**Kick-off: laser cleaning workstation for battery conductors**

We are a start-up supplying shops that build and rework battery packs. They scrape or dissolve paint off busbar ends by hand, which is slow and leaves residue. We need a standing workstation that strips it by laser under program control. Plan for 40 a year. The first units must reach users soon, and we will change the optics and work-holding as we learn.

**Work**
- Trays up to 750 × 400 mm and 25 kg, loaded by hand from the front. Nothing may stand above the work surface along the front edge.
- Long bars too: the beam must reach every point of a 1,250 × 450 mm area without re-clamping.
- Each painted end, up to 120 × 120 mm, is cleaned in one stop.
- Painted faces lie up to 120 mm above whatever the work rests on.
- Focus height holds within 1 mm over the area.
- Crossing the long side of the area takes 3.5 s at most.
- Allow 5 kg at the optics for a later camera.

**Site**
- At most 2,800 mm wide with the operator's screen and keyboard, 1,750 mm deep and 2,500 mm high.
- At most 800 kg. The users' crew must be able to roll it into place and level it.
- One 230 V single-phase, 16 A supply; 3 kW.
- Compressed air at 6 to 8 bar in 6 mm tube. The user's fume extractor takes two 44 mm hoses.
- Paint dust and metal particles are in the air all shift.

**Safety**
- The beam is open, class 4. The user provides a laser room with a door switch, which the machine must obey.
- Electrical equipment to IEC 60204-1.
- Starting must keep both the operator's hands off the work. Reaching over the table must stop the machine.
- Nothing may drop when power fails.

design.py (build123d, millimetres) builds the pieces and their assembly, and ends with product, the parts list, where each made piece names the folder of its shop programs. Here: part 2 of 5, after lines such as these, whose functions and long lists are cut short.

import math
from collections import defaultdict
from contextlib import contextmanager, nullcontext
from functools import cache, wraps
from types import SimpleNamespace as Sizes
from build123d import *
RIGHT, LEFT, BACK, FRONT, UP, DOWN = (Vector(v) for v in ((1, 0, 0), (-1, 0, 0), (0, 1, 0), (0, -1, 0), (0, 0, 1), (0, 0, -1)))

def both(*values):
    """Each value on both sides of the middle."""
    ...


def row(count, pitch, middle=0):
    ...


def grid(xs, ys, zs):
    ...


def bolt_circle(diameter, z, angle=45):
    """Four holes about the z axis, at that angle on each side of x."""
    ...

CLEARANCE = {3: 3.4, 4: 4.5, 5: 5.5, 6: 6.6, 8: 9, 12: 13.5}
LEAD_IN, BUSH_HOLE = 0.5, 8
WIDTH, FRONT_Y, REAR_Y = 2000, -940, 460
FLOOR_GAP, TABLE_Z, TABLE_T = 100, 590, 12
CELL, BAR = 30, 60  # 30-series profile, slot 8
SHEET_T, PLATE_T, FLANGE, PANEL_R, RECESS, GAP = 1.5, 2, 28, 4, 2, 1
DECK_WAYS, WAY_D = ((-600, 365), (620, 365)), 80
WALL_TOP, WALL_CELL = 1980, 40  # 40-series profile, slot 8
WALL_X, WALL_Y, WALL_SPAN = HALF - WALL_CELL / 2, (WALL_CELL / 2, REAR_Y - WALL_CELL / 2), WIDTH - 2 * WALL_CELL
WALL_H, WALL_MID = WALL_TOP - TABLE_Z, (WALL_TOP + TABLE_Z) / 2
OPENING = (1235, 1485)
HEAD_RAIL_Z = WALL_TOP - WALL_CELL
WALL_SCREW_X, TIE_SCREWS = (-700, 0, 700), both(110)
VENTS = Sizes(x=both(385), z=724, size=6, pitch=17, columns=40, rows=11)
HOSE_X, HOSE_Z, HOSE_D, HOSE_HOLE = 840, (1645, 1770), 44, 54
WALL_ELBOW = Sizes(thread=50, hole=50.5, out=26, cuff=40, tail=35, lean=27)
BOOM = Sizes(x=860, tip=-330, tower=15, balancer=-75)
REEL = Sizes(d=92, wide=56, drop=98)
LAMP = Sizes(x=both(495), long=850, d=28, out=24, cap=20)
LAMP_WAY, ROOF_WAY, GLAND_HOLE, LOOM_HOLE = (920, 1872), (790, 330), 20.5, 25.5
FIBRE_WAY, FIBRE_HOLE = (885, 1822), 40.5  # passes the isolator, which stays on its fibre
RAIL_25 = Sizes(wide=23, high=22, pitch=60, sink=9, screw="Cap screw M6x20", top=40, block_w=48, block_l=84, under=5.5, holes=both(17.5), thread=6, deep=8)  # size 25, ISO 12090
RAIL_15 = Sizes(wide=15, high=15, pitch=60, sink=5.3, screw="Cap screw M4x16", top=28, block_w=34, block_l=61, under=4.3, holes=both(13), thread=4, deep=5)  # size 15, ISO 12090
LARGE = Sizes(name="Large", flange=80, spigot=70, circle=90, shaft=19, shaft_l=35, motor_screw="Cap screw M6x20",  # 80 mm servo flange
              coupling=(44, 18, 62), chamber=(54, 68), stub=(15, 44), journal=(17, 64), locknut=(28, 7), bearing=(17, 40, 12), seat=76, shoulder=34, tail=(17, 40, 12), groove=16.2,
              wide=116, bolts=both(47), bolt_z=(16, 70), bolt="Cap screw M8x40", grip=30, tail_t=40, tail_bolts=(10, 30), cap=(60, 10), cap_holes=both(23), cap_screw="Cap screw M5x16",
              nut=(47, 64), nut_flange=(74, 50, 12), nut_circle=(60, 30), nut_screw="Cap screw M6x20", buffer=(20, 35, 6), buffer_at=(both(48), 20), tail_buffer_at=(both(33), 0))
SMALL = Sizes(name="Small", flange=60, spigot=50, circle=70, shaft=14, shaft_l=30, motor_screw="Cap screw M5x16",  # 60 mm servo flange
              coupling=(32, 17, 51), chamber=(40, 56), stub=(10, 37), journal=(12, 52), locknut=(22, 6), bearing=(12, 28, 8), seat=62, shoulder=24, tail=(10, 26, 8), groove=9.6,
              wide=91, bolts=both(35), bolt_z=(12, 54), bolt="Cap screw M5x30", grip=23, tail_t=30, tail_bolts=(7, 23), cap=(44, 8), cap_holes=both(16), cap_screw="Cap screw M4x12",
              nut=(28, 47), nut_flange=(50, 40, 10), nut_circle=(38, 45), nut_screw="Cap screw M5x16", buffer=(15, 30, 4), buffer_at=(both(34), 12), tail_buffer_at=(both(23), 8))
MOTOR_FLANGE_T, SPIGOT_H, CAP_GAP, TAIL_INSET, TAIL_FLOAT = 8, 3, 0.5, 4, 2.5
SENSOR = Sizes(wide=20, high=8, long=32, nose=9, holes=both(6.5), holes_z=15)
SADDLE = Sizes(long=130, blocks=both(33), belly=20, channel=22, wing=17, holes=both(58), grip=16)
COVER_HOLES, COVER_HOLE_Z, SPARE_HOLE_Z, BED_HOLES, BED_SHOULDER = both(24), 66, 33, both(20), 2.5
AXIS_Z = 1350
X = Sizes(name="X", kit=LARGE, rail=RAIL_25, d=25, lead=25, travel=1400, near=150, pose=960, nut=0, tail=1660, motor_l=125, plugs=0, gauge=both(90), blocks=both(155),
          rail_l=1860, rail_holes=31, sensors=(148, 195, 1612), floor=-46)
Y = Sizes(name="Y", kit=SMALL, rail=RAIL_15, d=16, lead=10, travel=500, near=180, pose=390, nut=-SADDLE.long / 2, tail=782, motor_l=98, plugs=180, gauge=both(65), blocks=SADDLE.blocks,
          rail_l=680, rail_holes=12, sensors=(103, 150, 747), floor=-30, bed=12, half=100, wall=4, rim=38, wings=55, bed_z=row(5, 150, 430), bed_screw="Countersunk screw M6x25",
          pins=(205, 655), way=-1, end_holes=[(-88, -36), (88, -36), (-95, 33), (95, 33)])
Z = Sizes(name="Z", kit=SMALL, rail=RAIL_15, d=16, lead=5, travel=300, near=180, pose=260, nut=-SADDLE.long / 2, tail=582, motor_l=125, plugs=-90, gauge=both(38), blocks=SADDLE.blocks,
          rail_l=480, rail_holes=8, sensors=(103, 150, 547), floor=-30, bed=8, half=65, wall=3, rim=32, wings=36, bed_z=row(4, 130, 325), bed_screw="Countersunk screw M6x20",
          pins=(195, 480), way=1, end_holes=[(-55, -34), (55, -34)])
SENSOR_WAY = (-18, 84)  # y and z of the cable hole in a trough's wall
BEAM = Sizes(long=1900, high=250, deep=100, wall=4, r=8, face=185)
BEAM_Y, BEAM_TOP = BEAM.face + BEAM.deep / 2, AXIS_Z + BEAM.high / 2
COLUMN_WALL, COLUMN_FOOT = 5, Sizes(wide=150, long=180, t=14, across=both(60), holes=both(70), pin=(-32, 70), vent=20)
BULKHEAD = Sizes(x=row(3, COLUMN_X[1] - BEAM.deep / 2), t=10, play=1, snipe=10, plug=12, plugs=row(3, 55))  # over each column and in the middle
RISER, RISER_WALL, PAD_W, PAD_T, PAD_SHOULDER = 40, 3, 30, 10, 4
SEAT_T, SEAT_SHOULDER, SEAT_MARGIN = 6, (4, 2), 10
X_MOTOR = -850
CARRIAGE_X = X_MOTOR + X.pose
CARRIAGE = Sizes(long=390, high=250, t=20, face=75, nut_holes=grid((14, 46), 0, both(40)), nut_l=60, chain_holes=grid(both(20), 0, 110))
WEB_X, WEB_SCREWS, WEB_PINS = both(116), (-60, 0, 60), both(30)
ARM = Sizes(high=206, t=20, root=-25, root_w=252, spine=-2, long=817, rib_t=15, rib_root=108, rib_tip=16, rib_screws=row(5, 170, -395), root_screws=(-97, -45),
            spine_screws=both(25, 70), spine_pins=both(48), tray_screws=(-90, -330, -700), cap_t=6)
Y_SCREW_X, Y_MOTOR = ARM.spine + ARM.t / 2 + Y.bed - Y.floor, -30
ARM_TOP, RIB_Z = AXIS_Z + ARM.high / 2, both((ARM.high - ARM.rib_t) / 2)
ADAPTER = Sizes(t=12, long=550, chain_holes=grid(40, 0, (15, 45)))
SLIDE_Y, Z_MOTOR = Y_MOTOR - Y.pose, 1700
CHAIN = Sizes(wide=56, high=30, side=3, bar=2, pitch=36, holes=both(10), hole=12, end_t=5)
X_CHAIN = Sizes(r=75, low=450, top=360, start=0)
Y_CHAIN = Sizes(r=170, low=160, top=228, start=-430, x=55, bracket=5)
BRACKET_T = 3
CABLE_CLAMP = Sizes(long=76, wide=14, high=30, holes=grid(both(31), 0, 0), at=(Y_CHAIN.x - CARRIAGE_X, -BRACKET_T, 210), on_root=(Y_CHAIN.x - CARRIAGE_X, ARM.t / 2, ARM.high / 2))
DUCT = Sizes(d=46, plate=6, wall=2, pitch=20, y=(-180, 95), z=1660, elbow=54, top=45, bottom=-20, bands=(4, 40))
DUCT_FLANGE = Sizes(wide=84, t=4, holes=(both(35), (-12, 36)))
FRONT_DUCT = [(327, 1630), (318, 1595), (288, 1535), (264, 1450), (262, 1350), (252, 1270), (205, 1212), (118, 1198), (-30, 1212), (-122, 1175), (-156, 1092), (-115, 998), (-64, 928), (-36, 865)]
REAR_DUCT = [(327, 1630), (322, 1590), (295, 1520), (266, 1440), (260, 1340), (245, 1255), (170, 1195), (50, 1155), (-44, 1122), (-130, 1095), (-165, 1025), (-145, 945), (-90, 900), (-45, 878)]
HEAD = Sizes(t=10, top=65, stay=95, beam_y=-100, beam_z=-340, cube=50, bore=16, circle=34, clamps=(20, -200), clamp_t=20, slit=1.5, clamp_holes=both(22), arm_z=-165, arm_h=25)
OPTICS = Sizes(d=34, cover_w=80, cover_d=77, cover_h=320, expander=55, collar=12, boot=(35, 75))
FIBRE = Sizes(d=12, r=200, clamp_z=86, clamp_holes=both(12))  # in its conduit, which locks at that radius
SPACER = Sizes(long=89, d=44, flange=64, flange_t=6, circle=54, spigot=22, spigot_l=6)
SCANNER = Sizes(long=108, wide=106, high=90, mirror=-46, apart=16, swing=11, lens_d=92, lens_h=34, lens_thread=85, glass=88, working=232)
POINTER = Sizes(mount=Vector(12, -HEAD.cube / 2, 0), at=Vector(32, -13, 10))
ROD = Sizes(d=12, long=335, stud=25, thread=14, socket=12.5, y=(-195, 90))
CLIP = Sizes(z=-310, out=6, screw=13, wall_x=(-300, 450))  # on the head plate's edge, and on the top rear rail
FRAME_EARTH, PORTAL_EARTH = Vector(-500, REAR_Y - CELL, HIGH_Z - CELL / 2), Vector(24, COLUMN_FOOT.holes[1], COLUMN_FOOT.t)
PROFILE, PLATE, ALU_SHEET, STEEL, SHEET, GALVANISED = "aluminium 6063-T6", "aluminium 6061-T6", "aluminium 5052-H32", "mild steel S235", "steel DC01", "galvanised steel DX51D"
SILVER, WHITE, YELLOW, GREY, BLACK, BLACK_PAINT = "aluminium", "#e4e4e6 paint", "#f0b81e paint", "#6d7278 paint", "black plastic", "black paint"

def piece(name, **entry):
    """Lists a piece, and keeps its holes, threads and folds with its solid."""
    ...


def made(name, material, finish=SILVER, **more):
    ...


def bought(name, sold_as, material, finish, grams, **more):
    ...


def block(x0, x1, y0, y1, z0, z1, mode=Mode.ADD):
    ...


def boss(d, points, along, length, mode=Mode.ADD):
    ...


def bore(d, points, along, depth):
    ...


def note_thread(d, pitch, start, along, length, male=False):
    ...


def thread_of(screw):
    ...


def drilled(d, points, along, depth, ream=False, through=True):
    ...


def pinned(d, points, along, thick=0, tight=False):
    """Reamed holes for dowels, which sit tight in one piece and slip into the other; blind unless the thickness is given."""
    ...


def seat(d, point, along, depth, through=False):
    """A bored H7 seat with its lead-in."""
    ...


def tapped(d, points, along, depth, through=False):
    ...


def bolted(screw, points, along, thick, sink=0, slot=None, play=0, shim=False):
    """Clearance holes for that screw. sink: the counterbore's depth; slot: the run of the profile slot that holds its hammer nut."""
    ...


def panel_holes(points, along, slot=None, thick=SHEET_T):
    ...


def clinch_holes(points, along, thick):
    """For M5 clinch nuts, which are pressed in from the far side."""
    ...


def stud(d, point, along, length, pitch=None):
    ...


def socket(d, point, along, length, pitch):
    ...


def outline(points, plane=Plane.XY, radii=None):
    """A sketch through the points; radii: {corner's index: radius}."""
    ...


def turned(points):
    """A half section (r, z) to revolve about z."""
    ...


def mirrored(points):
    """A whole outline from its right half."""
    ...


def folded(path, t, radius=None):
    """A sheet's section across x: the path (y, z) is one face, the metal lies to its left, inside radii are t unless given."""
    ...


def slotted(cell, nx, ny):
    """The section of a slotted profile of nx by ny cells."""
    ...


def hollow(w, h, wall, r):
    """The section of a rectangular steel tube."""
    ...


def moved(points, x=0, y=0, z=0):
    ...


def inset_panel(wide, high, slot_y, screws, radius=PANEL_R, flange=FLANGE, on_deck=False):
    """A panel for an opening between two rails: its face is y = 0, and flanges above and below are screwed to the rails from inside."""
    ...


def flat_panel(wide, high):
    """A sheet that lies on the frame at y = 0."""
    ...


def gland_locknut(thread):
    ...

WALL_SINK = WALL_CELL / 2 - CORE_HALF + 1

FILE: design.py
@made("Lower tie", PROFILE)
def make_lower_tie():
    with BuildPart() as p:
        extrude(Plane.ZX * slotted(WALL_CELL, 1, 1), REAR_Y / 2 - WALL_CELL, both=True)
        bolted("Cap screw M8x35", grid(0, TIE_SCREWS, WALL_CELL / 2), DOWN, WALL_CELL, sink=WALL_SINK)
    return p.part


@made("Upper tie", PROFILE)
def make_upper_tie():
    with BuildPart() as p:
        extrude(Plane.ZX * slotted(WALL_CELL, 1, 1), REAR_Y / 2 - WALL_CELL, both=True)
    return p.part


LOWER_WALL = Sizes(high=OPENING[0] - WALL_CELL - TABLE_Z, z=(OPENING[0] - WALL_CELL + TABLE_Z) / 2)
UPPER_WALL = Sizes(high=HEAD_RAIL_Z - OPENING[1] - 2 * WALL_CELL, z=(HEAD_RAIL_Z + OPENING[1]) / 2)


@made("Lower wall panel", SHEET, WHITE)
def make_lower_wall_panel():
    v = VENTS
    with BuildPart() as p:
        inset_panel(WALL_SPAN, LOWER_WALL.high, WALL_CELL / 2, WALL_SCREW_X, on_deck=True)
        punch = Solid.make_box(v.size, 4 * SHEET_T, v.size, Plane((-v.size / 2, -SHEET_T, -v.size / 2)))
        holes = grid([x for middle in v.x for x in row(v.columns, v.pitch, middle)], 0, row(v.rows, v.pitch, v.z - LOWER_WALL.z))
        add([punch.moved(Pos(at)) for at in holes], clean=False, mode=Mode.SUBTRACT)
    return p.part


@made("Upper wall panel", SHEET, WHITE)
def make_upper_wall_panel():
    with BuildPart() as p:
        inset_panel(WALL_SPAN, UPPER_WALL.high, WALL_CELL / 2, WALL_SCREW_X)
        bore(WALL_ELBOW.hole, moved(grid(HOSE_X, 0, HOSE_Z), z=-UPPER_WALL.z), BACK, SHEET_T)
        for (x, z), d in ((LAMP_WAY, GLAND_HOLE), (FIBRE_WAY, FIBRE_HOLE)):
            bore(d, [(x, 0, z - UPPER_WALL.z)], BACK, SHEET_T)
    return p.part


@made("Wall side panel", SHEET, WHITE)
def make_wall_side_panel():
    with BuildPart() as p:
        extrude(flat_panel(REAR_Y - 16, WALL_H - 10), SHEET_T)
        panel_holes(grid(both(REAR_Y / 2 - WALL_CELL / 2), SHEET_T, (-580, 60, 580)), FRONT, UP)
    return p.part


def wall_back(side, hoses):
    with BuildPart() as p:
        extrude(flat_panel(WIDTH - 16, WALL_H / 2 - 2 * GAP), SHEET_T)
        for z in hoses:
            bore(HOSE_HOLE, [(HOSE_X, 0, z - WALL_MID - side * WALL_H / 4)], BACK, SHEET_T)
        panel_holes(grid(both(WALL_X), SHEET_T, both(280)), FRONT, UP)
        panel_holes(grid(both(330), SHEET_T, side * (WALL_H / 4 - WALL_CELL / 2)), FRONT, RIGHT)
    return p.part


@made("Lower back panel", SHEET, WHITE)
def make_lower_back_panel():
    return wall_back(-1, [])


@made("Upper back panel", SHEET, WHITE)
def make_upper_back_panel():
    return wall_back(1, HOSE_Z)


@made("Roof", SHEET, WHITE)
def make_roof():
    rails = both(REAR_Y / 2 - WALL_CELL / 2)
    with BuildPart() as p:
        with BuildSketch():
            RectangleRounded(WIDTH - 16, REAR_Y - 16, 3)
        extrude(amount=SHEET_T)
        bore(GLAND_HOLE, moved([ROOF_WAY], y=-REAR_Y / 2), UP, SHEET_T)
        bore(8, grid(row(2, CELL, BOOM.x), rails, 0), UP, SHEET_T)
        panel_holes(grid(WALL_SCREW_X, rails, SHEET_T), DOWN, RIGHT)
    return p.part


def grommet(way, hole, t):
    r, bore_r = hole / 2, way / 2
    with BuildPart() as p:
        revolve(turned([(bore_r, -2), (r + 1.5, -2), (r + 1.5, 0), (r, 0), (r, t), (r + 1.5, t), (r + 1.5, t + 2), (bore_r, t + 2)]), Axis.Z)
    return p.part


@bought("Grommet", "open rubber grommet 45 x 54", "rubber EPDM", "black rubber", 10)
def make_grommet():
    return grommet(HOSE_D + 1, HOSE_HOLE, SHEET_T)


@bought("Wall elbow", "bulkhead elbow M50 x 1.5 with screw cuffs for 44 mm hose", "PP", BLACK, 70)
def make_wall_elbow():
    """Turns a hose along the wall, behind the slide's way; z = 0 lies on the panel, and the hose leaves along x."""
    w, bend, clear = WALL_ELBOW, (0, 0, WALL_ELBOW.out), HOSE_D - 8
    with BuildPart() as p:
        boss(w.thread + 6, [(0, 0, 0)], UP, 2)
        boss(HOSE_D + 2, [bend], DOWN, w.out + w.tail)
        boss(HOSE_D, [bend], RIGHT, w.cuff)
        stud(w.thread, (0, 0, 0), DOWN, 10, pitch=1.5)
        with Locations(Pos(bend) * Rot(0, 0, 180)):
            Sphere(HOSE_D / 2 + 2)
            Sphere(clear / 2 + 1, mode=Mode.SUBTRACT)
        bore(clear, [bend], DOWN, w.out + w.tail)
        bore(clear - 2, [bend], RIGHT, w.cuff)
    return p.part


@bought("Wall elbow nut", "gland locknut M50 x 1.5", "PA6", BLACK, 10)
def make_wall_elbow_nut():
    return gland_locknut(WALL_ELBOW.thread)


@bought("Deck grommet", "open rubber grommet 72 x 80 for 12 mm plate", "rubber EPDM", "black rubber", 20)
def make_deck_grommet():
    return grommet(WAY_D - 8, WAY_D, TABLE_T)


@made("Boom", PROFILE)
def make_boom():
    with BuildPart() as p:
        extrude(Plane.ZX.offset(BOOM.tip) * slotted(CELL, 1, 2), REAR_Y - BOOM.tip)
        bolted("Cap screw M6x30", grid(both(CELL / 2), WALL_Y, CELL / 2), DOWN, CELL + SHEET_T, sink=10, slot=RIGHT)
    return p.part


TOWER, TIER = "three-tier LED signal tower 24 V 5 W, 46 mm", 40


@bought("Tower base", TOWER, "aluminium", "#c9c9c6 paint", 180)
def make_tower_base():
    with BuildPart() as p:
        revolve(turned([(0, 0), (29, 0), (29, 2), (9, 2), (9, 34), (23, 40), (23, 90), (0, 90)]), Axis.Z)
        block(-CELL, CELL, -40, 40, 0, SHEET_T)
        panel_holes([(-CELL / 2, 33, SHEET_T), (CELL / 2, -33, SHEET_T)], DOWN, BACK)
    return p.part


def tower_tier():
    with BuildPart() as p:
        boss(46, [(0, 0, 0)], UP, TIER)
        chamfer(p.edges().filter_by(GeomType.CIRCLE), 1.5)
    return p.part


@bought("Green tier", TOWER, "PC", "#17402a plastic", 45)
def make_green_tier():
    return tower_tier()


@bought("Amber tier", TOWER, "PC", "#9a3a14 plastic", 45)
def make_amber_tier():
    return tower_tier()


@bought("Red tier", TOWER, "PC", "#7c1020 plastic", 45)
def make_red_tier():
    return tower_tier()


@bought("Fibre balancer", "balancer reel 0.4 to 1 kg, 2 m of cord with a loop", "PA6-GF30", BLACK, 650)
def make_fibre_balancer():
    with BuildPart() as p:
        boss(REEL.d, [(0, -REEL.wide / 2, -REEL.drop)], BACK, REEL.wide)
        fillet(p.edges().filter_by(GeomType.CIRCLE), 12)
        extrude(outline([(-20, -5), (38, -5), (32, -85), (-32, -85)], Plane.XZ), 16, both=True)
        block(-26, 40, -55, 16, -5, 0)
        bolted("Cap screw M6x12", grid(both(CELL / 2), -44, -5), UP, 5, slot=BACK)
    return p.part


TUBE = "LED tube lamp 24 V 14 W, 900 long, with end holders"


@bought("Lamp tube", TUBE, "PC", "#fffdf0 plastic", 190)
def make_lamp_tube():
    with BuildPart() as p:
        boss(LAMP.d, [(-LAMP.long / 2, -LAMP.out, 0)], RIGHT, LAMP.long)
    return p.part


@bought("Lamp holder", TUBE, "aluminium", "#9a9894 paint", 30)
def make_lamp_holder():
    with BuildPart() as p:
        boss(LAMP.d + 6, [(-12, -LAMP.out, 0)], RIGHT, LAMP.cap + 12)
        bore(LAMP.d, [(0, -LAMP.out, 0)], LEFT, 12)
        block(0, LAMP.cap, -LAMP.out, 0, -10, 10)
        block(0, LAMP.cap + 18, -SHEET_T, 0, -10, 10)
        panel_holes([(LAMP.cap + 9, -SHEET_T, 0)], BACK, RIGHT)
    return p.part


@bought("Marker magnet", "button magnet 20 mm", "ABS", "#f06a8c plastic", 5)
def make_marker_magnet():
    with BuildPart() as p:
        boss(20, [(0, 0, 0)], UP, 7)
        fillet(p.edges().sort_by(Axis.Z)[-1], 4)
    return p.part


BELLOWS = Sizes(folds=36, front=6, back=36, cloth=0.8, frame=2, high=OPENING[1] - OPENING[0] - 4, holes=both(85), hole_y=54)


def bellows(long):
    """From the carriage's web at x = 0 to a wall post, with a frame at each end."""
    b = BELLOWS
    step = (long - 2 * b.frame + b.cloth) / (2 * b.folds)
    pleats = [(b.frame - b.cloth + k * step, b.front if k % 2 else b.back) for k in range(2 * b.folds + 1)]
    with BuildPart() as p:
        extrude(outline(pleats + [(x, y + 2.5 * b.cloth) for x, y in pleats[::-1]]), b.high / 2, both=True)
        block(0, b.frame, b.front, b.hole_y + 10, -b.high / 2, b.high / 2)
        block(long - b.frame - b.cloth, long, b.front, WALL_CELL + b.frame, -b.high / 2, b.high / 2)
        block(long, long + 30, WALL_CELL, WALL_CELL + b.frame, -b.high / 2, b.high / 2)
        bolted("Button screw M5x10", grid(b.frame, b.hole_y, b.holes), LEFT, b.frame)
        panel_holes(grid(long + WALL_CELL / 2, WALL_CELL + b.frame, b.holes), FRONT, UP, b.frame)
    return p.part


@bought("Left bellows", "pleated way bellows 246 high, 100 to 1570 long, left", "fabric", "black fabric", 700)
def make_left_bellows():
    return bellows(WALL_SPAN / 2 + CARRIAGE_X - ARM.root_w / 2)


@bought("Right bellows", "pleated way bellows 246 high, 100 to 1570 long, right", "fabric", "black fabric", 700)
def make_right_bellows():
    return bellows(WALL_SPAN / 2 - CARRIAGE_X - ARM.root_w / 2)


# ======== Welded portal
def rail_holes(axis):
    return row(axis.rail_holes, axis.rail.pitch)


def rail_middle(axis):
    return axis.near + axis.travel / 2


def block_length(kit):
    return kit.seat + 2 * kit.bearing[2] - CAP_GAP


def support_bolts(axis):
    return [*axis.kit.bolt_z, *(axis.tail + z for z in axis.kit.tail_bolts)]


@made("Beam", STEEL, GREY)
def make_beam():
    face = -BEAM.deep / 2
    with BuildPart() as p:
        extrude(Plane.YZ * hollow(BEAM.deep, BEAM.high, BEAM.wall, BEAM.r), BEAM.long / 2, both=True)
        tapped(8, moved(grid(support_bolts(X), face, LARGE.bolts), X_MOTOR), BACK, BEAM.wall, through=True)  # one thread through pad and wall, cut after welding
        tapped(3, moved(grid(X.sensors, face, SENSOR.holes), X_MOTOR + SENSOR.holes_z), BACK, BEAM.wall, through=True)
        tapped(5, grid(X_CHAIN.start + CHAIN.hole, CHAIN.holes, BEAM.high / 2), DOWN, BEAM.wall, through=True)
        for side in (-1, 1):  # for the bulkheads' plug welds, which are ground flush
            drilled(BULKHEAD.plug, grid(BULKHEAD.x, side * face, BULKHEAD.plugs), BACK * side, BEAM.wall)
            drilled(BULKHEAD.plug, grid(BULKHEAD.x, 0, side * BEAM.high / 2), DOWN * side, BEAM.wall)
    return p.part


@made("Beam bulkhead", STEEL, GREY)
def make_beam_bulkhead():
    """Keeps the beam's section square under the arm's moment. It stands on the tube's floor at z = 0; its cut corners vent the tube."""
    b, less = BULKHEAD, 2 * BEAM.wall + BULKHEAD.play
    with BuildPart() as p:
        with BuildSketch(Plane.YZ) as s:
            Rectangle(BEAM.deep - less, BEAM.high - less, align=(Align.CENTER, Align.MIN))
            chamfer(s.vertices(), b.snipe)
        extrude(amount=b.t / 2, both=True)
    return p.part


@made("Column", STEEL, GREY)
def make_column():
    with BuildPart() as p:
        extrude(hollow(BEAM.deep, BEAM.deep, COLUMN_WALL, BEAM.r), AXIS_Z - BEAM.high / 2 - TABLE_Z - COLUMN_FOOT.t)
    return p.part


@made("Column foot", STEEL, GREY)
def make_column_foot():
    f = COLUMN_FOOT
    with BuildPart() as p:
        block(-f.wide / 2, f.wide / 2, -f.long / 2, f.long / 2, 0, f.t)
        drilled(f.vent, [(0, 0, f.t)], DOWN, f.t)  # vents the column
        bolted("Cap screw M8x25", grid(f.across, f.holes, f.t), DOWN, f.t, play=1)
        bolted("Cap screw M12x40", grid(0, f.holes, f.t), DOWN, f.t, play=0.5)  # through the deck, into the bearer
        pinned(8, [f.pin], UP, f.t)
        tapped(5, [PORTAL_EARTH], DOWN, 8)
    return p.part


@made("Rail riser", STEEL, GREY)
def make_rail_riser():
    with BuildPart() as p:
        extrude(Plane.YZ * hollow(RISER, RISER, RISER_WALL, 1.5 * RISER_WALL), X.rail_l / 2 + 10, both=True)
        drilled(8, grid(rail_holes(X), -RISER / 2, 0), BACK, RISER_WALL)  # the pad's tap runs out here
    return p.part


@made("Rail pad", STEEL, GREY)
def make_rail_pad():
    with BuildPart() as p:
        block(-X.rail_l / 2, X.rail_l / 2, -PAD_W / 2, PAD_W / 2, 0, PAD_T)
        block(-X.rail_l / 2, X.rail_l / 2, -PAD_W / 2, -RAIL_25.wide / 2, PAD_T, PAD_T + PAD_SHOULDER)
        tapped(6, grid(rail_holes(X), 0, PAD_T), DOWN, PAD_T, through=True)
    return p.part


def support_pad(long, bolts):
    with BuildPart() as p:
        block(0, long, -LARGE.wide / 2, LARGE.wide / 2, 0, SEAT_T)
        block(0, long, -LARGE.wide / 2 - SEAT_SHOULDER[0], -LARGE.wide / 2, 0, SEAT_T + SEAT_SHOULDER[1])  # sets the screw in line with the rails
        tapped(8, grid(bolts, LARGE.bolts, SEAT_T), DOWN, SEAT_T, through=True)
    return p.part


@made("Motor pad", STEEL, GREY)
def make_motor_pad():
    return support_pad(100, LARGE.bolt_z)


@made("Tail pad", STEEL, GREY)
def make_tail_pad():
    return support_pad(LARGE.tail_t + 2 * SEAT_MARGIN, [SEAT_MARGIN + z for z in LARGE.tail_bolts])


# ======== Guides: y = 0 on the rail's seat, along z
def rail_section(r, play=0.0):
    w, h = r.wide / 2 + play, r.high
    return mirrored([(w, -play), (w, 0.35 * h), (w - 2, 0.35 * h + 2), (w - 2, 0.75 * h - 2), (w, 0.75 * h), (w, h + play)])


def rail(axis):
    r = axis.rail
    with BuildPart() as p:
        extrude(outline(rail_section(r)), axis.rail_l / 2, both=True)
        bolted(r.screw, grid(0, r.high, rail_holes(axis)), FRONT, r.high, sink=r.sink)
    return p.part


def guide_block(r):
    with BuildPart() as p:
        block(-r.block_w / 2, r.block_w / 2, r.under, r.top, 10 - r.block_l / 2, r.block_l / 2 - 10)
        block(0.5 - r.block_w / 2, r.block_w / 2 - 0.5, r.under, r.top - 1, -r.block_l / 2, r.block_l / 2)  # ball returns and wipers
        extrude(outline(rail_section(r, 0.02)), r.block_l, both=True, mode=Mode.SUBTRACT)
        tapped(r.thread, grid(r.holes, r.top, r.holes), FRONT, r.deep)
    return p.part


GUIDE_25, GUIDE_15 = "profile rail guide size 25 (HGH25CA)", "profile rail guide size 15 (HGH15CA)"


@bought("X rail", GUIDE_25, "bearing steel 100Cr6", "steel", 5970)
def make_x_rail():
    return rail(X)


@bought("Y rail", GUIDE_15, "bearing steel 100Cr6", "steel", 960)
def make_y_rail():
    return rail(Y)


@bought("Z rail", GUIDE_15 + ", short", "bearing steel 100Cr6", "steel", 670)
def make_z_rail():
    return rail(Z)


@bought("X guide block", GUIDE_25, "bearing steel 100Cr6", "steel", 510)
def make_x_guide_block():
    return guide_block(RAIL_25)


@bought("Y guide block", GUIDE_15, "bearing steel 100Cr6", "steel", 180)
def make_y_guide_block():
    return guide_block(RAIL_15)


@bought("Z guide block", GUIDE_15 + ", short", "bearing steel 100Cr6", "steel", 180)
def make_z_guide_block():
    return guide_block(RAIL_15)


# ======== Screw drives: about the screw, along z
X.motor = "AC servo motor 750 W 230 V, 2.4 N m, 3000 rpm, with 17-bit encoder"
Y.motor = "AC servo motor 400 W 230 V, 1.27 N m, 3000 rpm, with 17-bit encoder"
Z.motor = "AC servo motor 400 W 230 V, 1.27 N m, 3000 rpm, with 17-bit encoder and 24 V brake 1.3 N m"
X.screw, Y.screw, Z.screw = (f"ball screw {a.d} x {a.lead}, lead {a.lead} mm, C5, with preloaded nut" for a in (X, Y, Z))
PLUG_H = 16


def plug_places(axis):
    """Where the power plug and the encoder plug stand along a motor."""
    return (48 - axis.motor_l, 16 - axis.motor_l)


def motor(axis):
    k, half = axis.kit, axis.kit.flange / 2
    with BuildPart() as p:
        with BuildSketch():
            RectangleRounded(k.flange, k.flange, 4)
        extrude(amount=-axis.motor_l)
        with Locations(*grid(both(half), both(half), -MOTOR_FLANGE_T)):  # room for the screws and their key
            Box(0.38 * k.flange, 0.38 * k.flange, axis.motor_l, align=(Align.CENTER, Align.CENTER, Align.MAX), mode=Mode.SUBTRACT)
        boss(k.spigot - 0.03, [(0, 0, 0)], UP, SPIGOT_H)
        for z in plug_places(axis):
            block(half, half + PLUG_H, -11, 11, z - 11, z + 11)
        bore(k.shaft + 0.06, [(0, 0, SPIGOT_H)], DOWN, axis.motor_l - 10)
        bore(half + 1, [(0, 0, -14.95)], DOWN, 45.1)
        bolted(k.motor_screw, bolt_circle(k.circle, -MOTOR_FLANGE_T), UP, MOTOR_FLANGE_T)
    return p.part


def rotor(axis):
    k = axis.kit
    with BuildPart() as p:
        boss(k.shaft, [(0, 0, k.shaft_l)], DOWN, k.shaft_l + axis.motor_l - 15)
        chamfer(p.edges().sort_by(Axis.Z)[-1], LEAD_IN)
        boss(k.flange / 2, [(0, 0, -15)], DOWN, 45)
    return p.part


@bought("X motor", X.motor, "aluminium", "#2a2a2c paint", 2100)
def make_x_motor():
    return motor(X)


@bought("X motor rotor", X.motor, "steel", "steel", 650)
def make_x_motor_rotor():
    return rotor(X)


@bought("Y motor", Y.motor, "aluminium", "#a4a4a8 paint", 950)
def make_y_motor():
    return motor(Y)


@bought("Y motor rotor", Y.motor, "steel", "steel", 320)
def make_y_motor_rotor():
    return rotor(Y)


@bought("Z motor", Z.motor, "aluminium", "#a4a4a8 paint", 1350)
def make_z_motor():
    return motor(Z)


@bought("Z motor rotor", Z.motor, "steel", "steel", 350)
def make_z_motor_rotor():
    return rotor(Z)


def tail_seat(axis):
    """Where the floating bearing starts."""
    return axis.tail + TAIL_INSET


def ball_screw(axis):
    k = axis.kit
    (stub, start), (journal, thread), shoulder = k.stub, k.journal, k.seat + 2 * k.bearing[2]
    end, clip, r = tail_seat(axis), tail_seat(axis) + k.tail[2], k.tail[0] / 2 + 0.005  # the tail journal is ground to m5
    with BuildPart() as p:
        revolve(turned([(0, start), (stub / 2 - LEAD_IN, start), (stub / 2, start + LEAD_IN), (stub / 2, thread), (journal / 2, thread), (journal / 2, shoulder),
                        (min(axis.d, journal + 6) / 2, shoulder), (axis.d / 2, shoulder + 10), (axis.d / 2, end - 10), (r + 2, end), (r, end),
                        (r, clip), (k.groove / 2, clip), (k.groove / 2, clip + 1.1), (r, clip + 1.1), (r, clip + 2.5), (r - LEAD_IN, clip + 3), (0, clip + 3)]), Axis.Z)
        note_thread(journal, 1, (0, 0, thread), UP, k.seat - thread + 1, male=True)
    return p.part


def ball_nut(axis):
    """z = 0 is the flange's seat."""
    k = axis.kit
    (d, long), (flange, flats, t) = k.nut, k.nut_flange
    with BuildPart() as p:
        with BuildSketch():
            Circle(flange / 2)
            Rectangle(flange, flats, mode=Mode.INTERSECT)
        extrude(amount=-t)
        boss(d - 0.04, [(0, 0, 0)], UP, long - t)
        Hole(axis.d / 2 + 0.02)
        bolted(k.nut_screw, bolt_circle(k.nut_circle[0], -t, k.nut_circle[1]), UP, t, sink=thread_of(k.nut_screw))
    return p.part


@bought("X ball screw", X.screw, "hardened shaft steel", "steel", 6100)
def make_x_ball_screw():
    return ball_screw(X)


@bought("X ball nut", X.screw, "bearing steel 100Cr6", "steel", 720)
def make_x_ball_nut():
    return ball_nut(X)


@bought("Y ball screw", Y.screw, "hardened shaft steel", "steel", 1100)
def make_y_ball_screw():
    return ball_screw(Y)


@bought("Y ball nut", Y.screw, "bearing steel 100Cr6", "steel", 210)
def make_y_ball_nut():
    return ball_nut(Y)


@bought("Z ball screw", Z.screw, "hardened shaft steel", "steel", 790)
def make_z_ball_screw():
    return ball_screw(Z)


@bought("Z ball nut", Z.screw, "bearing steel 100Cr6", "steel", 210)
def make_z_ball_nut():
    return ball_nut(Z)


def clamp_places(kit):
    """The coupling's two clamp screws: across, and along the drive."""
    d, start, end = kit.coupling
    return round(d / 3), (start + 5, end - 5)


def coupling(kit):
    (d, start, end), (across, along) = kit.coupling, clamp_places(kit)
    long = end - start
    with BuildPart() as p:
        revolve(turned([(kit.shaft / 2, 0), (d / 2, 0), (d / 2, long / 2 - 3), (d / 2 - 2, long / 2 - 3), (d / 2 - 2, long / 2 + 3), (d / 2, long / 2 + 3), (d / 2, long),
                        (kit.stub[0] / 2, long), (kit.stub[0] / 2, long / 2), (kit.shaft / 2, long / 2)]), Axis.Z)
        for z in along:
            block(0, d, -0.5, 0.5, z - start - 5, z - start + 5, Mode.SUBTRACT)
            bore(6, [(across, 5, z - start)], BACK, d)
            boss(3, [(across, -2, z - start)], BACK, 8)
            boss(5.5, [(across, 5, z - start)], BACK, 3)
    return p.part


@bought("Large coupling", "disc coupling with clamp hubs 44 x 44, bores 19 and 15, 12 N m", "aluminium", SILVER, 150)
def make_large_coupling():
    return coupling(LARGE)


@bought("Small coupling", "disc coupling with clamp hubs 32 x 34, bores 14 and 10, 5 N m", "aluminium", SILVER, 60)
def make_small_coupling():
    return coupling(SMALL)


def bearing_ring(size, inner):
    d, outside, wide = size
    race = d / 2 + 0.16 * (outside - d)
    r0, r1 = (d / 2, race) if inner else (race + 0.03, outside / 2)
    with BuildPart() as p:
        with BuildSketch():
            Circle(r1)
            Circle(r0, mode=Mode.SUBTRACT)
        extrude(amount=wide)
    return p.part


B7203, B7001 = "angular contact ball bearing 7203, 17 x 40 x 12", "angular contact ball bearing 7001, 12 x 28 x 8"


@bought("Large thrust bearing inner", B7203, "bearing steel 100Cr6", "steel", 22)
def make_large_thrust_bearing_inner():
    return bearing_ring(LARGE.bearing, True)


@bought("Large thrust bearing outer", B7203, "bearing steel 100Cr6", "steel", 43)
def make_large_thrust_bearing_outer():
    return bearing_ring(LARGE.bearing, False)


@bought("Small thrust bearing inner", B7001, "bearing steel 100Cr6", "steel", 7)
def make_small_thrust_bearing_inner():
    return bearing_ring(SMALL.bearing, True)


@bought("Small thrust bearing outer", B7001, "bearing steel 100Cr6", "steel", 14)
def make_small_thrust_bearing_outer():
    return bearing_ring(SMALL.bearing, False)


@piece("Large tail bearing inner", bought="BEARING 6203")
def make_large_tail_bearing_inner():
    return bearing_ring(LARGE.tail, True)


@piece("Large tail bearing outer", bought="BEARING 6203")
def make_large_tail_bearing_outer():
    return bearing_ring(LARGE.tail, False)


@piece("Small tail bearing inner", bought="BEARING 6000")
def make_small_tail_bearing_inner():
    return bearing_ring(SMALL.tail, True)


@piece("Small tail bearing outer", bought="BEARING 6000")
def make_small_tail_bearing_outer():
    return bearing_ring(SMALL.tail, False)


def locknut(kit):
    d, t = kit.locknut
    with BuildPart() as p:
        revolve(turned([(0, -t), (d / 2, -t), (d / 2, -1.5), (kit.journal[0] / 2 + 2.4, 0), (0, 0)]), Axis.Z)
        with PolarLocations(d / 2, 4):
            Box(4, 3, 3 * t, mode=Mode.SUBTRACT)
        socket(kit.journal[0], (0, 0, 0), DOWN, t, 1)
    return p.part


@bought("Large locknut", "shaft locknut M17 x 1", "steel", "blackened steel", 18)
def make_large_locknut():
    return locknut(LARGE)


@bought("Small locknut", "shaft locknut M12 x 1", "steel", "blackened steel", 10)
def make_small_locknut():
    return locknut(SMALL)


def circlip(kit):
    r = kit.tail[0] / 2
    with BuildPart() as p:
        with BuildSketch():
            Circle(r + 1.8)
            Circle(kit.groove / 2, mode=Mode.SUBTRACT)
            with Locations((0, -r)):
                Rectangle(2, r, mode=Mode.SUBTRACT)
        extrude(amount=1)
    return p.part


@bought("Large circlip", "circlip DIN 471 17 x 1", "spring steel", "blackened steel", 1, flexible=True)
def make_large_circlip():
    return circlip(LARGE)


@bought("Small circlip", "circlip DIN 471 10 x 1", "spring steel", "blackened steel", 0.5, flexible=True)
def make_small_circlip():
    return circlip(SMALL)


def bearing_block(kit):
    """Carries the motor on its spigot, the coupling in its chamber and the screw's fixed bearings."""
    k, half, long = kit, kit.flange / 2, block_length(kit)
    across, along = clamp_places(k)
    with BuildPart() as p:
        block(-k.wide / 2, k.wide / 2, -half, half, 0, long)
        seat(k.spigot, (0, 0, 0), UP, SPIGOT_H + 1)
        bore(k.chamber[0], [(0, 0, 0)], UP, k.chamber[1])
        bore(k.shoulder, [(0, 0, 0)], UP, long)
        seat(k.bearing[1], (0, 0, long), DOWN, long - k.seat)
        tapped(thread_of(k.motor_screw), bolt_circle(k.circle, 0), UP, 14)
        tapped(thread_of(k.cap_screw), grid(k.cap_holes, k.cap_holes, long), DOWN, 12)
        tapped(k.buffer[2], grid(*k.buffer_at, long), DOWN, 2 * k.buffer[2] + 1)
        drilled(7, grid(across, half, along), FRONT, half - 8)  # for the coupling's key
        bolted(k.bolt, grid(k.bolts, half, k.bolt_z), FRONT, k.flange, sink=k.flange - k.grip)
        if k is SMALL:
            tapped(4, grid(COVER_HOLES, half, COVER_HOLE_Z), FRONT, 8)
            tapped(5, grid(k.bolts, half, SPARE_HOLE_Z), FRONT, 14)
    return p.part


@made("Large bearing housing", PLATE)
def make_large_bearing_housing():
    return bearing_block(LARGE)


@made("Small bearing housing", PLATE)
def make_small_bearing_housing():
    return bearing_block(SMALL)


def bearing_cap(kit):
    size, t = kit.cap
    with BuildPart() as p:
        with BuildSketch():
            RectangleRounded(size, size, 5)
            Circle(kit.shoulder / 2, mode=Mode.SUBTRACT)
        extrude(amount=t)
        bolted(kit.cap_screw, grid(kit.cap_holes, kit.cap_holes, t), DOWN, t, sink=t / 2)
    return p.part


@made("Large bearing cap", PLATE)
def make_large_bearing_cap():
    return bearing_cap(LARGE)


@made("Small bearing cap", PLATE)
def make_small_bearing_cap():
    return bearing_cap(SMALL)


def tail_support(kit):
    k, half = kit, kit.flange / 2
    with BuildPart() as p:
        block(-k.wide / 2, k.wide / 2, -half, half, 0, k.tail_t)
        seat(k.tail[1], (0, 0, 0), UP, TAIL_INSET + k.tail[2] + TAIL_FLOAT)  # the bearing floats
        bore(k.tail[1] - 4, [(0, 0, 0)], UP, k.tail_t)
        tapped(k.buffer[2], grid(*k.tail_buffer_at, 0), UP, 2 * k.buffer[2] + 1)
        bolted(k.bolt, grid(k.bolts, half, k.tail_bolts), FRONT, k.flange, sink=k.flange - k.grip)
        if k is SMALL:
            tapped(4, grid(COVER_HOLES, half, k.tail_t / 2), FRONT, 8)
    return p.part


@made("Large tail support", PLATE)
def make_large_tail_support():
    return tail_support(LARGE)


@made("Small tail support", PLATE)
def make_small_tail_support():
    return tail_support(SMALL)


def buffer(kit):
    d, long, thread = kit.buffer
    with BuildPart() as p:
        boss(d, [(0, 0, 0)], UP, long)
        fillet(p.edges().sort_by(Axis.Z)[-1], 2)
        stud(thread, (0, 0, 0), DOWN, 2 * thread - 1)
    return p.part


@bought("Large buffer", "polyurethane buffer 20 x 35, 90 Shore A, 310 N/mm, with M6 stud", "TPU", "#b8641e rubber", 20)
def make_large_buffer():
    return buffer(LARGE)


@bought("Small buffer", "polyurethane buffer 15 x 30, 90 Shore A, 210 N/mm, with M4 stud", "TPU", "#b8641e rubber", 9)
def make_small_buffer():
    return buffer(SMALL)


@bought("Limit sensor", "flat inductive limit and home sensor 32 x 20 x 8, 24 V, NPN, 5 mm on all metals", "zinc", "#e0a020 plastic", 20)
def make_limit_sensor():
    """z = 0 is the middle of its sensing face."""
    s = SENSOR
    with BuildPart() as p:
        block(-s.wide / 2, s.wide / 2, 0, s.high, -s.nose, s.long - s.nose)
        bolted("Cap screw M3x10", grid(s.holes, s.high, s.holes_z), FRONT, s.high, sink=4)
    return p.part


def nut_seat(axis, z, long):
    k = axis.kit
    seat(k.nut[0], (0, 0, z), UP, k.nut[1] - k.nut_flange[2] + 1)
    if k is SMALL:
        drilled(axis.d + 3, [(0, 0, z)], UP, long)
    else:
        bore(axis.d + 5, [(0, 0, z)], UP, long)
    tapped(thread_of(k.nut_screw), bolt_circle(k.nut_circle[0], z, k.nut_circle[1]), UP, 2 * thread_of(k.nut_screw) + 4)


# ======== Carriage and arm
X.seat = X.floor + RISER + PAD_T
Y.seat, Z.seat = Y.floor, Z.floor


@made("Nut housing", PLATE)
def make_nut_housing():
    top = X.seat + RAIL_25.top
    with BuildPart() as p:
        block(-LARGE.wide / 2, LARGE.wide / 2, X.floor + SENSOR.high + 2, top, 0, CARRIAGE.nut_l)
        nut_seat(X, 0, CARRIAGE.nut_l)
        tapped(8, [(h.Z, top, h.X) for h in CARRIAGE.nut_holes], FRONT, 16)
    return p.part


@made("Carriage plate", PLATE)
def make_carriage_plate():
    c = CARRIAGE
    with BuildPart() as p:
        with BuildSketch(Plane.ZX):
            RectangleRounded(c.high, c.long, 8)
        extrude(amount=c.t)
        bolted("Cap screw M6x20", [a + b for a in grid(X.blocks, 0, X.gauge) for b in grid(RAIL_25.holes, 0, RAIL_25.holes)], BACK, c.t, sink=7)
        bolted("Cap screw M8x25", c.nut_holes, BACK, c.t, sink=9)
        bolted("Cap screw M8x30", grid(WEB_X, c.t, WEB_SCREWS), FRONT, c.t, sink=9)
        pinned(6, grid(WEB_X, 0, WEB_PINS), BACK, c.t, tight=True)
        tapped(5, c.chain_holes, BACK, 10)
    return p.part

@made("Carriage web", PLATE)
def make_carriage_web():
    """Reaches through the bellows; y = 0 lies on the carriage plate."""
    long = CARRIAGE.face - ARM.root - ARM.t
    with BuildPart() as p:
        block(-ARM.t / 2, ARM.t / 2, -long, 0, -ARM.high / 2, ARM.high / 2)
        tapped(8, grid(0, 0, WEB_SCREWS), FRONT, 22)
        tapped(8, grid(0, -long, WEB_SCREWS), BACK, 22)
        pinned(6, grid(0, 0, WEB_PINS), FRONT)
        pinned(6, grid(0, -long, WEB_PINS[1]), BACK, tight=True)  # the arm comes off whole for work on its motor, and goes back true
        tapped(5, moved(grid(ARM.t / 2, BELLOWS.hole_y - CARRIAGE.face, BELLOWS.holes), z=sum(OPENING) / 2 - AXIS_Z), LEFT, ARM.t, through=True)
    return p.part


@made("Root plate", PLATE, "#eceef0 aluminium")
def make_root_plate():
    with BuildPart() as p:
        block(-ARM.root_w / 2, ARM.root_w / 2, 0, ARM.t, -ARM.high / 2, ARM.high / 2)
        with BuildSketch(Plane.ZX):  # the Y motor and its plugs come out forward through this window
            with Locations((0, Y_SCREW_X + 2)):
                RectangleRounded(SMALL.flange + 2 * PLUG_H + 8, SMALL.flange + 14, 9)
        extrude(amount=ARM.t, mode=Mode.SUBTRACT)
        bolted("Cap screw M8x30", grid(WEB_X, 0, WEB_SCREWS), BACK, ARM.t, sink=9)
        bolted("Cap screw M8x40", grid(ARM.spine, ARM.t, ARM.spine_screws) + grid(ARM.root_screws, ARM.t, RIB_Z), FRONT, ARM.t)
        pinned(6, grid(WEB_X, 0, WEB_PINS[1]) + grid(ARM.spine, 0, ARM.spine_pins), BACK, ARM.t)
        tapped(5, moved(CABLE_CLAMP.holes, *CABLE_CLAMP.on_root), DOWN, 12)
    return p.part


@made("Arm spine", PLATE, "#e6e4e6 aluminium")
def make_arm_spine():
    a = ARM
    with BuildPart() as p:
        block(-a.t / 2, a.t / 2, -a.long, 0, -a.high / 2, a.high / 2)
        tapped(6, grid(a.t / 2, [Y_MOTOR - a.root - z for z in Y.bed_z], BED_HOLES), LEFT, a.t, through=True)
        bolted("Cap screw M6x25", grid(a.t / 2, a.rib_screws, RIB_Z), LEFT, a.t, sink=7)
        tapped(8, grid(0, 0, a.spine_screws), FRONT, 22)
        pinned(6, grid(0, 0, a.spine_pins), FRONT, tight=True)
        pinned(6, grid(a.t / 2, [Y_MOTOR - a.root - z for z in Y.pins], 0), LEFT, tight=True)
        tapped(5, grid(0, a.tray_screws, a.high / 2), DOWN, 10)
    return p.part


@made("Arm rib", PLATE, "#e6e4e6 aluminium")
def make_arm_rib():
    """x = 0 lies on the spine, y = 0 on the root plate."""
    a = ARM
    with BuildPart() as p:
        extrude(outline([(0, 0), (-a.rib_root, 0), (-a.rib_root, -40), (-a.rib_tip, -a.long), (0, -a.long)]), a.rib_t / 2, both=True)
        tapped(6, grid(0, a.rib_screws, 0), LEFT, 14)
        tapped(8, moved(grid(a.root_screws, 0, 0), a.t / 2 - a.spine), FRONT, 22)
        tapped(5, moved(grid(CHAIN.holes, Y_CHAIN.start - CHAIN.hole - a.root, a.rib_t / 2), Y_CHAIN.x - CARRIAGE_X + a.t / 2 - a.spine), DOWN, 10)  # the chain's fixed end
    return p.part


def bed_seats(axis):
    """From and to, across a trough: the milled seats, which end at the shoulders of the screw's supports and of the master rail."""
    edge, support = axis.gauge[1] + axis.rail.wide / 2, axis.kit.wide / 2
    return [(-edge - 2, support)] + [(support + 8, edge)] * (edge > support)


def trough(axis):
    a, under, inner = axis, axis.floor - axis.bed, axis.half - axis.wall
    rim = [(a.half - 10, a.rim), (a.half - 10, a.rim - 9), (inner, a.rim - 14)] if a is Y else [(inner, a.rim)]
    long = a.tail + a.kit.tail_t
    with BuildPart() as p:
        extrude(outline(mirrored([(a.half, under), (a.half, a.floor + 22), (a.half - 1, a.floor + 23), (a.half, a.floor + 24), (a.half, a.rim), *rim, (inner, a.floor + BED_SHOULDER)])), long)
        for start, end in bed_seats(a):
            block(start, end, a.floor, a.floor + BED_SHOULDER, 0, long, Mode.SUBTRACT)
        pinned(6, grid(0, a.floor, a.pins), FRONT, a.bed)
        tapped(4, moved(grid(a.gauge, a.floor, rail_holes(a)), z=rail_middle(a)), FRONT, a.bed, through=True)
        tapped(5, grid(a.kit.bolts, a.floor, support_bolts(a)), FRONT, a.bed, through=True)
        tapped(3, moved(grid(SENSOR.holes, a.floor, a.sensors), z=SENSOR.holes_z), FRONT, a.bed, through=True)
        bolted(a.bed_screw, grid(BED_HOLES, a.floor, a.bed_z), FRONT, a.bed)
        tapped(4, moved(a.end_holes, z=long), DOWN, 12)
        drilled(BUSH_HOLE, [(a.way * a.half, *SENSOR_WAY)], LEFT * a.way, a.wall)
    return p.part


@made("Y trough", PROFILE)
def make_y_trough():
    return trough(Y)


@made("Z trough", PROFILE, "#d6d2cc aluminium")
def make_z_trough():
    return trough(Z)


def wing_places(axis):
    return both(axis.gauge[1] + axis.rail.holes[1])


def saddle(axis):
    """Rides on four blocks and holds the nut; two wings reach out past the cover."""
    s, on, wing = SADDLE, axis.seat + axis.rail.top, wing_places(axis)[1]
    holes = [z + dz for z in s.blocks for dz in axis.rail.holes]
    with BuildPart() as p:
        extrude(outline(mirrored([(s.belly, -s.belly), (s.belly, on), (wing + s.wing / 2, on), (wing + s.wing / 2, axis.wings), (wing - s.wing / 2, axis.wings), (wing - s.wing / 2, s.channel)])), s.long / 2, both=True)
        nut_seat(axis, -s.long / 2, s.long)
        for x, top in ((wing, axis.wings), (axis.gauge[1] - axis.rail.holes[1], s.channel)):
            bolted("Cap screw M4x20", grid(both(x), top, holes), FRONT, top - on, sink=top - on - s.grip)
        tapped(6, grid(both(wing), axis.wings, s.holes), FRONT, 13)
        pinned(6, grid(both(wing), axis.wings, 0), FRONT, tight=True)
    return p.part


@made("Y saddle", PLATE)
def make_y_saddle():
    return saddle(Y)


@made("Z saddle", PLATE)
def make_z_saddle():
    return saddle(Z)


@made("Y cover", PROFILE)
def make_y_cover():
    """A crowned lid on two ribs; y = 0 lies on the bearing housings."""
    half = wing_places(Y)[1] - SADDLE.wing / 2 - 2
    with BuildPart() as p:
        with BuildSketch():
            with BuildLine():
                ThreePointArc((-half, 8), (0, 14), (half, 8))
                Line((half, 8), (half, 5.5))
                ThreePointArc((half, 5.5), (0, 11.5), (-half, 5.5))
                Line((-half, 5.5), (-half, 8))
            make_face()
            with Locations(*grid(COVER_HOLES, 0, 0)):
                Rectangle(11, 12, align=(Align.CENTER, Align.MIN))
        extrude(amount=Y.tail + SMALL.tail_t - GAP, dir=UP)
        bolted("Cap screw M4x12", grid(COVER_HOLES, 14, (COVER_HOLE_Z, Y.tail + SMALL.tail_t / 2)), FRONT, 14, sink=8.5)
    return p.part


@made("Z cover", ALU_SHEET)
def make_z_cover():
    half = wing_places(Z)[1] - SADDLE.wing / 2 - 1.5
    with BuildPart() as p:
        block(-half, half, 0, PLATE_T, 0, Z.tail + SMALL.tail_t - GAP)
        bore(6, grid(SMALL.bolts, 0, SPARE_HOLE_Z), BACK, PLATE_T)
        bolted("Button screw M4x8", grid(COVER_HOLES, PLATE_T, (COVER_HOLE_Z, Z.tail + SMALL.tail_t / 2)), FRONT, PLATE_T, play=0.5)
    return p.part


@made("Arm end cap", PLATE, "#b4b2b4 paint")
def make_arm_end_cap():
    half, under = ARM.high / 2, Y.floor - Y.bed
    with BuildPart() as p:
        with BuildSketch() as s:
            with BuildLine():
                Polyline((half - 2, under + 90), (half, under + 45), (half, under), (-half, under), (-half, under + 45), (2 - half, under + 90))
                ThreePointArc((2 - half, under + 90), (0, under + 104), (half - 2, under + 90))
            make_face()
            fillet(s.vertices().group_by(Axis.Y)[-1], 20)
        extrude(amount=ARM.cap_t, dir=UP)
        bolted("Countersunk screw M4x16", moved(Y.end_holes, z=ARM.cap_t), DOWN, ARM.cap_t)
    return p.part


@made("Z end cap", ALU_SHEET)
def make_z_end_cap():
    with BuildPart() as p:
        block(-Z.half, Z.half, Z.floor - Z.bed - 2, Z.rim, 0, PLATE_T)
        fillet(p.edges().filter_by(Axis.Z), 2)
        bolted("Button screw M4x8", moved(Z.end_holes, z=PLATE_T), DOWN, PLATE_T)
    return p.part


@made("Adapter plate", PLATE, "#eceef0 aluminium")
def make_adapter_plate():
    """Between the Y saddle and the Z trough, which lies on y = 0."""
    with BuildPart() as p:
        block(-Z.half, Z.half, -ADAPTER.t, 0, 0, ADAPTER.long)
        bolted("Cap screw M6x16", moved(grid(SADDLE.holes, 0, wing_places(Y)), z=Z_MOTOR - AXIS_Z), FRONT, ADAPTER.t, sink=7)
        tapped(6, grid(BED_HOLES, 0, Z.bed_z), FRONT, ADAPTER.t, through=True)
        pinned(6, moved(grid(0, 0, wing_places(Y)), z=Z_MOTOR - AXIS_Z), FRONT, ADAPTER.t)  # reamed once the plate stands square to the table
        pinned(6, grid(0, 0, Z.pins), FRONT, ADAPTER.t, tight=True)
        tapped(5, ADAPTER.chain_holes, FRONT, ADAPTER.t, through=True)
    return p.part


# ======== Drag chains and their brackets
def drag_chain(c):
    """The fixed end lies at the origin, the lower run goes along x, and the upper run comes back."""
    h, half = CHAIN.high, CHAIN.wide / 2
    with BuildPart() as p:
        with BuildLine(mode=Mode.PRIVATE) as line:
            Line((0, 0, h / 2), (c.low, 0, h / 2))
            ThreePointArc((c.low, 0, h / 2), (c.low + c.r, 0, c.r + h / 2), (c.low, 0, 2 * c.r + h / 2))
            Line((c.low, 0, 2 * c.r + h / 2), (c.low - c.top, 0, 2 * c.r + h / 2))
        path = line.wire()
        count = round(path.length / CHAIN.pitch)
        links = [Plane(path @ (k / 2 / count), x_dir=path % (k / 2 / count), z_dir=FRONT).location for k in range(2, 2 * count - 1)]
        boss(2 * c.r + h, [(c.low, -half, c.r + h / 2)], BACK, CHAIN.wide)
        bore(2 * c.r - h, [(c.low, -half, c.r + h / 2)], BACK, CHAIN.wide)
        block(c.low - 2 * c.r, c.low, -half, half, 0, 2 * c.r + h, Mode.SUBTRACT)
        for x, z in ((0, 0), (c.low - c.top, 2 * c.r)):
            block(x, c.low, -half, half, z, z + h)
        Box(4 * (c.low + c.r), CHAIN.wide - 2 * CHAIN.side, 8 * c.r, mode=Mode.SUBTRACT)
        with Locations(*(at * Pos(0, side) for at in links[::2] for side in both(h / 2))):  # gaps between the links
            Box(4, 14, CHAIN.wide + 2, mode=Mode.SUBTRACT)
        with Locations(*(at * Pos(0, side) for at in links[1::2] for side in both((h - CHAIN.bar) / 2 - 0.8))):  # cross bars
            Box(20, CHAIN.bar, CHAIN.wide - CHAIN.side)
        for x, z in ((0, 0), (c.low - c.top, 2 * c.r)):
            block(x, x + 2 * CHAIN.hole, -half, half, z, z + CHAIN.end_t)
            bolted("Button screw M5x16", grid(x + CHAIN.hole, CHAIN.holes, z + CHAIN.end_t), DOWN, CHAIN.end_t, play=0.5)
    return p.part


@bought("X drag chain", "drag chain 25 x 50, R75, 29 links, end brackets with cable tie combs", "PA6", BLACK, 750, flexible=True)
def make_x_drag_chain():
    return drag_chain(X_CHAIN)


@bought("Y drag chain", "drag chain 25 x 50, R170, 26 links, end brackets with cable tie combs", "PA6", BLACK, 670, flexible=True)
def make_y_drag_chain():
    return drag_chain(Y_CHAIN)


@made("X chain bracket", ALU_SHEET)
def make_x_chain_bracket():
    top, reach = BEAM.high / 2 + 2 * X_CHAIN.r - BRACKET_T, BEAM_Y - CARRIAGE.face
    with BuildPart() as p:
        extrude(folded([(0, 95), (0, top), (reach + 30, top)], BRACKET_T), 96, both=True)
        block(35, 96, -BRACKET_T, reach + 30, 0, 2 * top, Mode.SUBTRACT)
        clinch_holes(moved(CABLE_CLAMP.holes, *CABLE_CLAMP.at), BACK, BRACKET_T)
        bolted("Button screw M5x10", moved(CARRIAGE.chain_holes, y=-BRACKET_T), BACK, BRACKET_T)
        clinch_holes(moved(grid(X_CHAIN.start + X_CHAIN.low - X_CHAIN.top + CHAIN.hole - CARRIAGE_X, CHAIN.holes, top + BRACKET_T), y=reach), DOWN, BRACKET_T)
    return p.part


@made("Chain tray", ALU_SHEET)
def make_chain_tray():
    """On the arm: x runs from the root toward the tip, y = 0 over the spine."""
    chain = Y_CHAIN.x - CARRIAGE_X - ARM.spine
    with BuildPart() as p:
        extrude(folded([(chain - 36, 20), (chain - 36, 0), (ARM.t / 2, 0)], BRACKET_T), 740, dir=RIGHT)
        bolted("Button screw M5x10", grid([-y for y in ARM.tray_screws], 0, BRACKET_T), DOWN, BRACKET_T)
        bore(CLEARANCE[6], moved(grid(ARM.root - Y_CHAIN.start + CHAIN.hole, CHAIN.holes, BRACKET_T), y=chain), DOWN, BRACKET_T)
    return p.part


@made("Y chain bracket", ALU_SHEET)
def make_y_chain_bracket():
    """Rises from the adapter plate's top edge, and reaches over the arm along y."""
    top = ARM_TOP + 2 * Y_CHAIN.r - Z_MOTOR + BRACKET_T
    reach, middle = CARRIAGE_X + Y_SCREW_X + Y.wings - Y_CHAIN.x, ADAPTER.chain_holes[0].X
    end = Y_CHAIN.start - Y_CHAIN.low + Y_CHAIN.top - CHAIN.hole - SLIDE_Y - middle
    with BuildPart() as p:
        extrude(folded([(reach + 45, top), (0, top), (0, -58)], Y_CHAIN.bracket, radius=8), 22, both=True)
        bolted("Button screw M5x16", [(0, Y_CHAIN.bracket, -h.Z) for h in ADAPTER.chain_holes], FRONT, Y_CHAIN.bracket)
        clinch_holes(moved(grid(end, CHAIN.holes, top), y=reach), DOWN, Y_CHAIN.bracket)
    return p.part


# ======== Extraction
@made("Duct plate", STEEL, BLACK_PAINT)
def make_duct_plate():
    """On the Z cover at x = 0; it carries an elbow at each end."""
    with BuildPart() as p:
        block(0, DUCT.plate, DUCT.y[0] - DUCT_FLANGE.wide / 2, DUCT.y[1] + DUCT_FLANGE.wide / 2, DUCT.bottom, DUCT.top)
        fillet(p.edges().filter_by(Axis.X), 5)
        bolted("Cap screw M5x20", grid(DUCT.plate, SMALL.bolts, Z_MOTOR - SPARE_HOLE_Z - DUCT.z), LEFT, DUCT.plate)
        tapped(5, grid(DUCT.plate, [y + ear for y in DUCT.y for ear in DUCT_FLANGE.holes[0]], DUCT_FLANGE.holes[1]), LEFT, DUCT.plate, through=True)
    return p.part


DUCT_KIT = "self-supporting jointed extraction duct 46 mm with flanged elbow, mouth and band clips"


@bought("Duct elbow", DUCT_KIT, "PP", BLACK, 80)
def make_duct_elbow():
    half, clear, flange = DUCT.elbow / 2, DUCT.d - 12, DUCT_FLANGE
    with BuildPart() as p:
        block(0, DUCT.elbow, -half, half, -30, half)
        fillet(p.edges().filter_by(Axis.X).group_by(Axis.Z)[-1], 20)
        block(0, flange.t, -flange.wide / 2, flange.wide / 2, DUCT.bottom, DUCT.top)
        boss(HOSE_D, [(DUCT.elbow, 0, 0)], RIGHT, 10)
        bore(clear, [(half, 0, -30)], UP, 34)
        bore(clear + 2, [(half - 19, 0, 0)], RIGHT, DUCT.elbow + 10)
        bolted("Button screw M5x10", grid(flange.t, *flange.holes), LEFT, flange.t, play=0.5)
    return p.part


def stations(points, pitch, start, side):
    """Planes at even steps across a smooth line through the points."""
    line = Edge.make_spline([Vector(q) for q in points], tangents=[start, (Vector(points[-1]) - Vector(points[-2])).normalized()])
    count = 3 * round(line.length / pitch)
    ways = [line % (k / count) for k in range(count + 1)]
    return [Plane(line @ (k / count), x_dir=side - way * side.dot(way), z_dir=way) for k, way in enumerate(ways)]


def rings(planes, diameters):
    return [Face(Wire.make_circle(d / 2, plane)) for plane, d in zip(planes, diameters)]


def duct_stations(path):
    return stations([(x - path[0][0], 0, z - path[0][1]) for x, z in path], DUCT.pitch, DOWN, BACK)


def duct(path):
    """Ball-jointed segments from the elbow's underside, and a flared mouth cut on the slant."""
    planes = duct_stations(path)
    sizes = [DUCT.d - (8, 0, 2)[k % 3] for k in range(len(planes))]
    end = planes[-1]
    mouth = [end.offset(30), Plane(end.offset(62).location * Rot(35, 0, 0))]
    with BuildPart() as p:
        loft(rings(planes + mouth, sizes + [64, 68]), ruled=True)
        inside = [planes[0].offset(-1), *planes[3::3], *mouth, mouth[-1].offset(1)]
        loft(rings(inside, [DUCT.d - 8 - 2 * DUCT.wall] * (len(inside) - 3) + [60, 63, 63]), ruled=True, mode=Mode.SUBTRACT)
    return p.part


@bought("Front duct", DUCT_KIT, "PP", BLACK, 420)
def make_front_duct():
    return duct(FRONT_DUCT)


@bought("Rear duct", DUCT_KIT, "PP", BLACK, 410)
def make_rear_duct():
    return duct(REAR_DUCT)


@bought("Duct band", DUCT_KIT, "stainless steel 304", "stainless steel", 10)
def make_duct_band():
    with BuildPart() as p:
        Cylinder(DUCT.d / 2 + 0.8, 12)
        Hole(DUCT.d / 2)
    return p.part


# ======== Head
BEAM_X = HEAD.t + HEAD.cube / 2
FOCUS = Vector(SCANNER.mirror - SPACER.long - BEAM_X, SCANNER.apart, -SCANNER.high / 2 - SCANNER.lens_h - SCANNER.working)  # from the beam bender
CLAMP_W = OPTICS.cover_w - 2 * SHEET_T


def across_x(points, x):
    """A pattern drawn about z, turned to lie about x."""
    return [Vector(x, q.X, q.Y) for q in points]


@made("Head plate", PLATE, threads=[])
def make_head_plate():
    h = HEAD
    front, back, low, high = h.beam_y - OPTICS.cover_w / 2, h.beam_y + OPTICS.cover_w / 2, h.arm_z, h.arm_z + h.arm_h
    corners = [(Z.half, h.top), (back, h.top), (back, h.stay), (front, h.stay), (front, high), (ROD.y[0] - 10, high), (ROD.y[0] - 10, low), (front, low),
               (front, h.beam_z - 30), (back, h.beam_z - 30), (back, low), (ROD.y[1] + 10, low), (ROD.y[1] + 10, high), (Z.half, high)]
    with BuildPart() as p:
        extrude(outline(corners, Plane.YZ, dict.fromkeys((1, 4, 7, 10, 13), 10)), h.t)
        seat(SPACER.spigot, (0, h.beam_y, h.beam_z), RIGHT, h.t, through=True)
        bolted("Cap screw M6x20", grid(h.t, wing_places(Z), SADDLE.holes), LEFT, h.t)
        drilled(CLEARANCE[5], moved(across_x(bolt_circle(h.circle, 0), 0), 0, h.beam_y, h.beam_z), RIGHT, h.t)
        bolted("Cap screw M4x16", moved(grid(h.t, h.beam_y, both(h.circle / 2)), z=h.beam_z), LEFT, h.t, sink=4.5)  # hold the scan head while the bender is off
        pinned(4, [(0, h.beam_y + h.circle / 2, h.beam_z)], RIGHT, h.t, tight=True)
        pinned(6, grid(0, wing_places(Z), 0), RIGHT, h.t)
        tapped(5, moved(grid(0, h.clamp_holes, h.clamps) + grid(0, FIBRE.clamp_holes, FIBRE.clamp_z), y=h.beam_y), RIGHT, h.t, through=True)
        tapped(6, grid(h.t / 2, ROD.y, low), UP, ROD.thread)
        tapped(5, [(h.t / 2, front, CLIP.z + CLIP.screw)], BACK, 8)
    return p.part


@made("Isolator clamp", PLATE)
def make_isolator_clamp():
    """A slit collar about the beam: one screw holds it to the head plate, the other draws the slit shut."""
    back, half = HEAD.cube / 2, HEAD.clamp_t / 2
    with BuildPart() as p:
        Box(HEAD.cube, CLAMP_W, HEAD.clamp_t)
        seat(OPTICS.d, (0, 0, half), DOWN, HEAD.clamp_t, through=True)
        block(-HEAD.slit / 2, HEAD.slit / 2, 0, CLAMP_W, -half, half, Mode.SUBTRACT)
        bolted("Cap screw M5x60", grid(back, HEAD.clamp_holes, 0), LEFT, HEAD.cube)
        for side in (-1, 1):
            tapped(4, [(back / 2, side * CLAMP_W / 2, 0)], FRONT * side, 8)
    return p.part


@bought("Fibre isolator", "collimating isolator head 34 mm of a 200 W pulsed fibre laser", "aluminium", "#1c1c1e paint", 750)
def make_fibre_isolator():
    r = OPTICS.d / 2 - 0.01
    top, boot = (z - HEAD.beam_z - HEAD.cube / 2 - OPTICS.expander for z in OPTICS.boot)
    with BuildPart() as p:
        revolve(turned([(0, 6), (6, 6), (6, 0), (r, 0), (r, top), (10, top + 8), (8, boot), (0, boot)]), Axis.Z)
    return p.part


@bought("Fibre clamp", "two-part cable clamp for 12 mm conduit", "PP", BLACK, 16)
def make_fibre_clamp():
    """Above the isolator's boot: it takes the conduit's pull to the head plate."""
    back, front = HEAD.cube / 2, 13
    with BuildPart() as p:
        block(-back, front, -20, 20, -8, 8)
        Hole(FIBRE.d / 2 + 0.1)
        bolted("Cap screw M5x40", grid(front, FIBRE.clamp_holes, 0), LEFT, back + front, sink=6)
    return p.part


@bought("Beam expander", "beam expander 1064 nm, M22 x 0.75, with an O-ring collar for a 34 mm isolator", "aluminium", SILVER, 105)
def make_beam_expander():
    """The isolator's nose seats in the collar, which centres it and shuts out the fume; its clamps are tightened after."""
    r, floor = OPTICS.d / 2, OPTICS.expander
    collar = [(r, floor - 5), (r + 3, floor - 2), (r + 3, floor + OPTICS.collar), (r, floor + OPTICS.collar), (r, floor)]
    with BuildPart() as p:
        revolve(turned([(0, 0), (15, 0), (15, 8), (r, 8), *collar, (0, floor)]), Axis.Z)
        stud(22, (0, 0, 0), DOWN, 6, pitch=0.75)
        Hole(HEAD.bore / 2)
    return p.part


@bought("Beam bender", "90 degree beam bender cube 50 mm, 1064 nm", "aluminium", SILVER, 290)
def make_beam_bender():
    half = HEAD.cube / 2
    with BuildPart() as p:
        Box(HEAD.cube, HEAD.cube, HEAD.cube)
        chamfer(p.edges().filter_by(Axis.X), 3)
        bore(HEAD.bore, [(0, 0, half)], DOWN, half + 9)
        boss(SPACER.spigot - 0.04, [(-half, 0, 0)], LEFT, SPIGOT_H)
        bore(HEAD.bore - 1, [(0, 0, 0)], LEFT, half + SPIGOT_H)
        socket(22, (0, 0, half), DOWN, 7, 0.75)
        bolted("Cap screw M5x70", across_x(bolt_circle(HEAD.circle, 0), half), LEFT, HEAD.cube)
        tapped(4, [POINTER.mount], BACK, 8)
    return p.part
